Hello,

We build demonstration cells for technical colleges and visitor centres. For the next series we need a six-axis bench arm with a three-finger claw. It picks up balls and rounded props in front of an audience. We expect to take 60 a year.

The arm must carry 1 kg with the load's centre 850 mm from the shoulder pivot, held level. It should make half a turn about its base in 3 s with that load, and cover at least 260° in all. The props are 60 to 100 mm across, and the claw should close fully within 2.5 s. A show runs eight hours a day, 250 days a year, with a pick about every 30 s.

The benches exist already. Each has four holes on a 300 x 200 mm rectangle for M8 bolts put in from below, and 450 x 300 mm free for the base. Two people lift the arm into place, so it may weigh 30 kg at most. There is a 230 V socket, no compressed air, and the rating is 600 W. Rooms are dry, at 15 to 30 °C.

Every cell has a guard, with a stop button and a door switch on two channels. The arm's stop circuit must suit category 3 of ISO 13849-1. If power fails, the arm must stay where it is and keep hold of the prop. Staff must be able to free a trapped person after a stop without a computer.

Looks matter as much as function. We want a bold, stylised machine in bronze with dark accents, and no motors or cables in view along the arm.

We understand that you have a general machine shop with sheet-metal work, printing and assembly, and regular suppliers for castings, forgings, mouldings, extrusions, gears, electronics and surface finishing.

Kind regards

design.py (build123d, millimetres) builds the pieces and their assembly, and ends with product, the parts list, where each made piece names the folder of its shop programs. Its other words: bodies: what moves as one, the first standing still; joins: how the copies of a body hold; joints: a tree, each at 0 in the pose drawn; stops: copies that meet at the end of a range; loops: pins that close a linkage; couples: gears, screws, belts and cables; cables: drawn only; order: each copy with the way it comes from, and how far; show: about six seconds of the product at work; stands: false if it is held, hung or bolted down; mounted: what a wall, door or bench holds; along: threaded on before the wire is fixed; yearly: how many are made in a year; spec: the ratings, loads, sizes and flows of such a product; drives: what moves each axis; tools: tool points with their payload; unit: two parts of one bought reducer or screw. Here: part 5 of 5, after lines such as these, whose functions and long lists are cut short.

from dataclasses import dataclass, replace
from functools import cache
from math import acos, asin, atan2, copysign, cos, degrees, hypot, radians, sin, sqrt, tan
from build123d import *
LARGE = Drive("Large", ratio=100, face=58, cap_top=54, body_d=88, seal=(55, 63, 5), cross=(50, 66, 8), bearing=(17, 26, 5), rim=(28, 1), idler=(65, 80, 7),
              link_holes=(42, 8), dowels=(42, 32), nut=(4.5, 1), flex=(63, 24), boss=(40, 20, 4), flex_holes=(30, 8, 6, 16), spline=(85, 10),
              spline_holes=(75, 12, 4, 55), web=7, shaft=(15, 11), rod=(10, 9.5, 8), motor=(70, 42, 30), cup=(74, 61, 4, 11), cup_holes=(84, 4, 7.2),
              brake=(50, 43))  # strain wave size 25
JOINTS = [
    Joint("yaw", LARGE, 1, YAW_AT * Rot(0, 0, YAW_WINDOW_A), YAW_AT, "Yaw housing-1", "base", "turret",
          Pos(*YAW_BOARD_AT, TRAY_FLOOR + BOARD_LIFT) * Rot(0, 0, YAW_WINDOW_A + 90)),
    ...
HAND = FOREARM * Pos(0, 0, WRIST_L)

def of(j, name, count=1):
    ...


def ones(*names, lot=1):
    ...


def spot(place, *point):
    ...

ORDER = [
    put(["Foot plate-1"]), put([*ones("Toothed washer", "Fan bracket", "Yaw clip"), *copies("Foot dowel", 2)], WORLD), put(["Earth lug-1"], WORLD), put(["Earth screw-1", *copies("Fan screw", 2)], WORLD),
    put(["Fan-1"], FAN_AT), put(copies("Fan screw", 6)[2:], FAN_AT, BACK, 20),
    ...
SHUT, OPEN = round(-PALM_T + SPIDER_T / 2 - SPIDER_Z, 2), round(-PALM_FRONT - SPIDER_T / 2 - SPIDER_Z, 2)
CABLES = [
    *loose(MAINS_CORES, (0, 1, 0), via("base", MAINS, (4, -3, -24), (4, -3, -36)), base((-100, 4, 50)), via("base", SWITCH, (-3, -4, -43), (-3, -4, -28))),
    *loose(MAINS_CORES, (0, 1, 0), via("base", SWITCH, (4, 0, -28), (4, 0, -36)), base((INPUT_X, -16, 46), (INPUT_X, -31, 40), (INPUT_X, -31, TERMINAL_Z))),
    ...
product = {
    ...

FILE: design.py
    # A main joint is rated at no more than 0.75 x motor torque x ratio, within its reducer's permitted average; its peak is within the reducer's repeated peak.
    # The brakes hold 120 N m at the large joints and 72 N m at the small: twice what arm and payload ask at full stretch.
    # The grip's 900 N on the spider give about 17 N at each tip, and the three pads hold some 25 N by friction alone.
    "drives": [*[{"joint": j.name, "by": of(j, "stator") + of(j, "rotor"), "rated": 66 if j.g is LARGE else 45, "peak": 130 if j.g is LARGE else 70, "speed": speed, "brake": True}
                 for j, speed in zip(JOINTS, (90, 60, 90, 90, 120))],
               {"joint": "roll", "by": ones("Roll motor", "Roll motor shaft"), "rated": 2, "peak": 4.5, "speed": 180, "brake": True},
               {"joint": "grip", "by": ones("Claw motor", "Lead screw"), "rated": 900, "peak": 1000, "speed": 8.5}],
    "tools": [{"on": "Palm-1", "at": spot(HAND, 0, 0, 120), "payload_kg": 1}],
    # Supply: 230 V at the mains connector, through the two-pole switch and its fuse to the 48 V 12.5 A supply.
    # Earth goes to a lug in the housing, on to one on the foot, and to the supply; the arm itself sees 48 V at most.
    # Budget: 420 W for the five main drives, which the controller holds them to, 58 W for the hand, 14 W for the boards, 11 W for coils, relay, fan and lamp, and 15 W for
    # the five brakes, held open at half voltage: 518 W of 600. While all brakes pull in together they take 58 W, which makes 561 W.
    # Bus, 48 V 8.75 A, for the main motors: fused 12.5 A on the controller, then through two poles of each contactor.
    # Control rail, 48 V 2.7 A at most, for the joints' processors and brakes and for the hand: fused 4 A, then through the third pole of each contactor,
    # and a transistor that ramps it up in 3 ms. No main motor can feed it. Each joint board has a suppressor on it, and 22 ohm and 2.2 uF before its converter.
    # Hand, 48 V 1.2 A: from the control rail through a 2 A fuse on the wrist's board. The controller and each joint board make 12 V 0.3 A and 3.3 V 80 mA.
    # The bus cable runs from board to board, one core to a contact: four of AWG 20 for bus and return, three of AWG 22 for control rail and CAN pair, all fine-stranded in FEP.
    # Through each joint its cores run loose, without a sheath, and at the yaw they twist over 330 mm between two clips.
    # Every processor runs on a crystal. The CAN line ends in 120 ohm on the controller, and on the wrist's board, whose solder bridge is closed; the host comes in by RS-485, past a TVS array.
    # Each joint board drives its motor (three half bridges, 6 A rms at the peak, each with a current amplifier) and its brake (a low-side switch),
    # and reads its two encoders by SPI. The five boards are alike, so the sockets that a joint has no use for stay empty.
    # The roll and claw drives have their own drivers and encoders. The hand's lead (four of AWG 24) ends at the roll drive's slip ring, the claw's drive
    # plugs into the roll drive's bay, and the light board takes 48 V from the claw's.
    # The controller switches the fan, the status lamp and the braking resistor; the shoulder's board lights the two ready lamps.
    # The links could trap a hand, so the arm works behind a guard. The two channels of that cell's stop button and door, and its reset button,
    # go from the data connector to the safety relay. Each of its two outputs feeds one contactor's coil by a lead of its own, and has its own plug, coil switch
    # and input on the controller; no permanent 48 V shares those leads or plugs. Either contactor cuts bus and control rail, so every brake closes.
    # Before each reset the relay checks both mirror contacts and the break contacts of release button and axis selector. Then contactor B closes,
    # channel A precharges the bus through it, and contactor A follows.
    # To free someone after a stop, with no host: turn the selector to an axis and hold the button. Their contacts in series feed the control rail alone. The controller reads both,
    # and has only that brake opened, with its motor shorted so that the link sinks slowly; the last two positions free the roll and open the claw.
    "cables": CABLES,
    # Each bus cable is laid through its motor cup before the brake goes on, and passes through its guard before that is stuck in; the yaw's gets its plug housing after it is threaded.
    # The mast is bonded in a jig, on both elbows' flanges. The mains leads are long enough for the housing to stand beside the foot; the rest is plugged through the hatch.
    "order": ORDER,
    "show": [{"move": {"yaw": -40, "shoulder": 15, "wrist": 15, "grip": OPEN}, "seconds": 1.3},
             {"move": {"shoulder": 50, "lower elbow": 5, "upper elbow": -10, "wrist": -20, "roll": 60}, "seconds": 1.2},
             {"move": {"grip": SHUT}, "seconds": 0.9},
             {"move": {"yaw": 50, "shoulder": 10, "lower elbow": -25, "upper elbow": -25, "wrist": 10, "roll": -90}, "seconds": 1.6},
             {"move": {"yaw": 0, "shoulder": 0, "lower elbow": 0, "upper elbow": 0, "wrist": 0, "roll": 0, "grip": 0}, "seconds": 1.3}],
    "stands": False,
    "mounted": ["Foot plate-1"],
    "spec": {"grams": 21000, "volts": 230, "watts": 600},
}
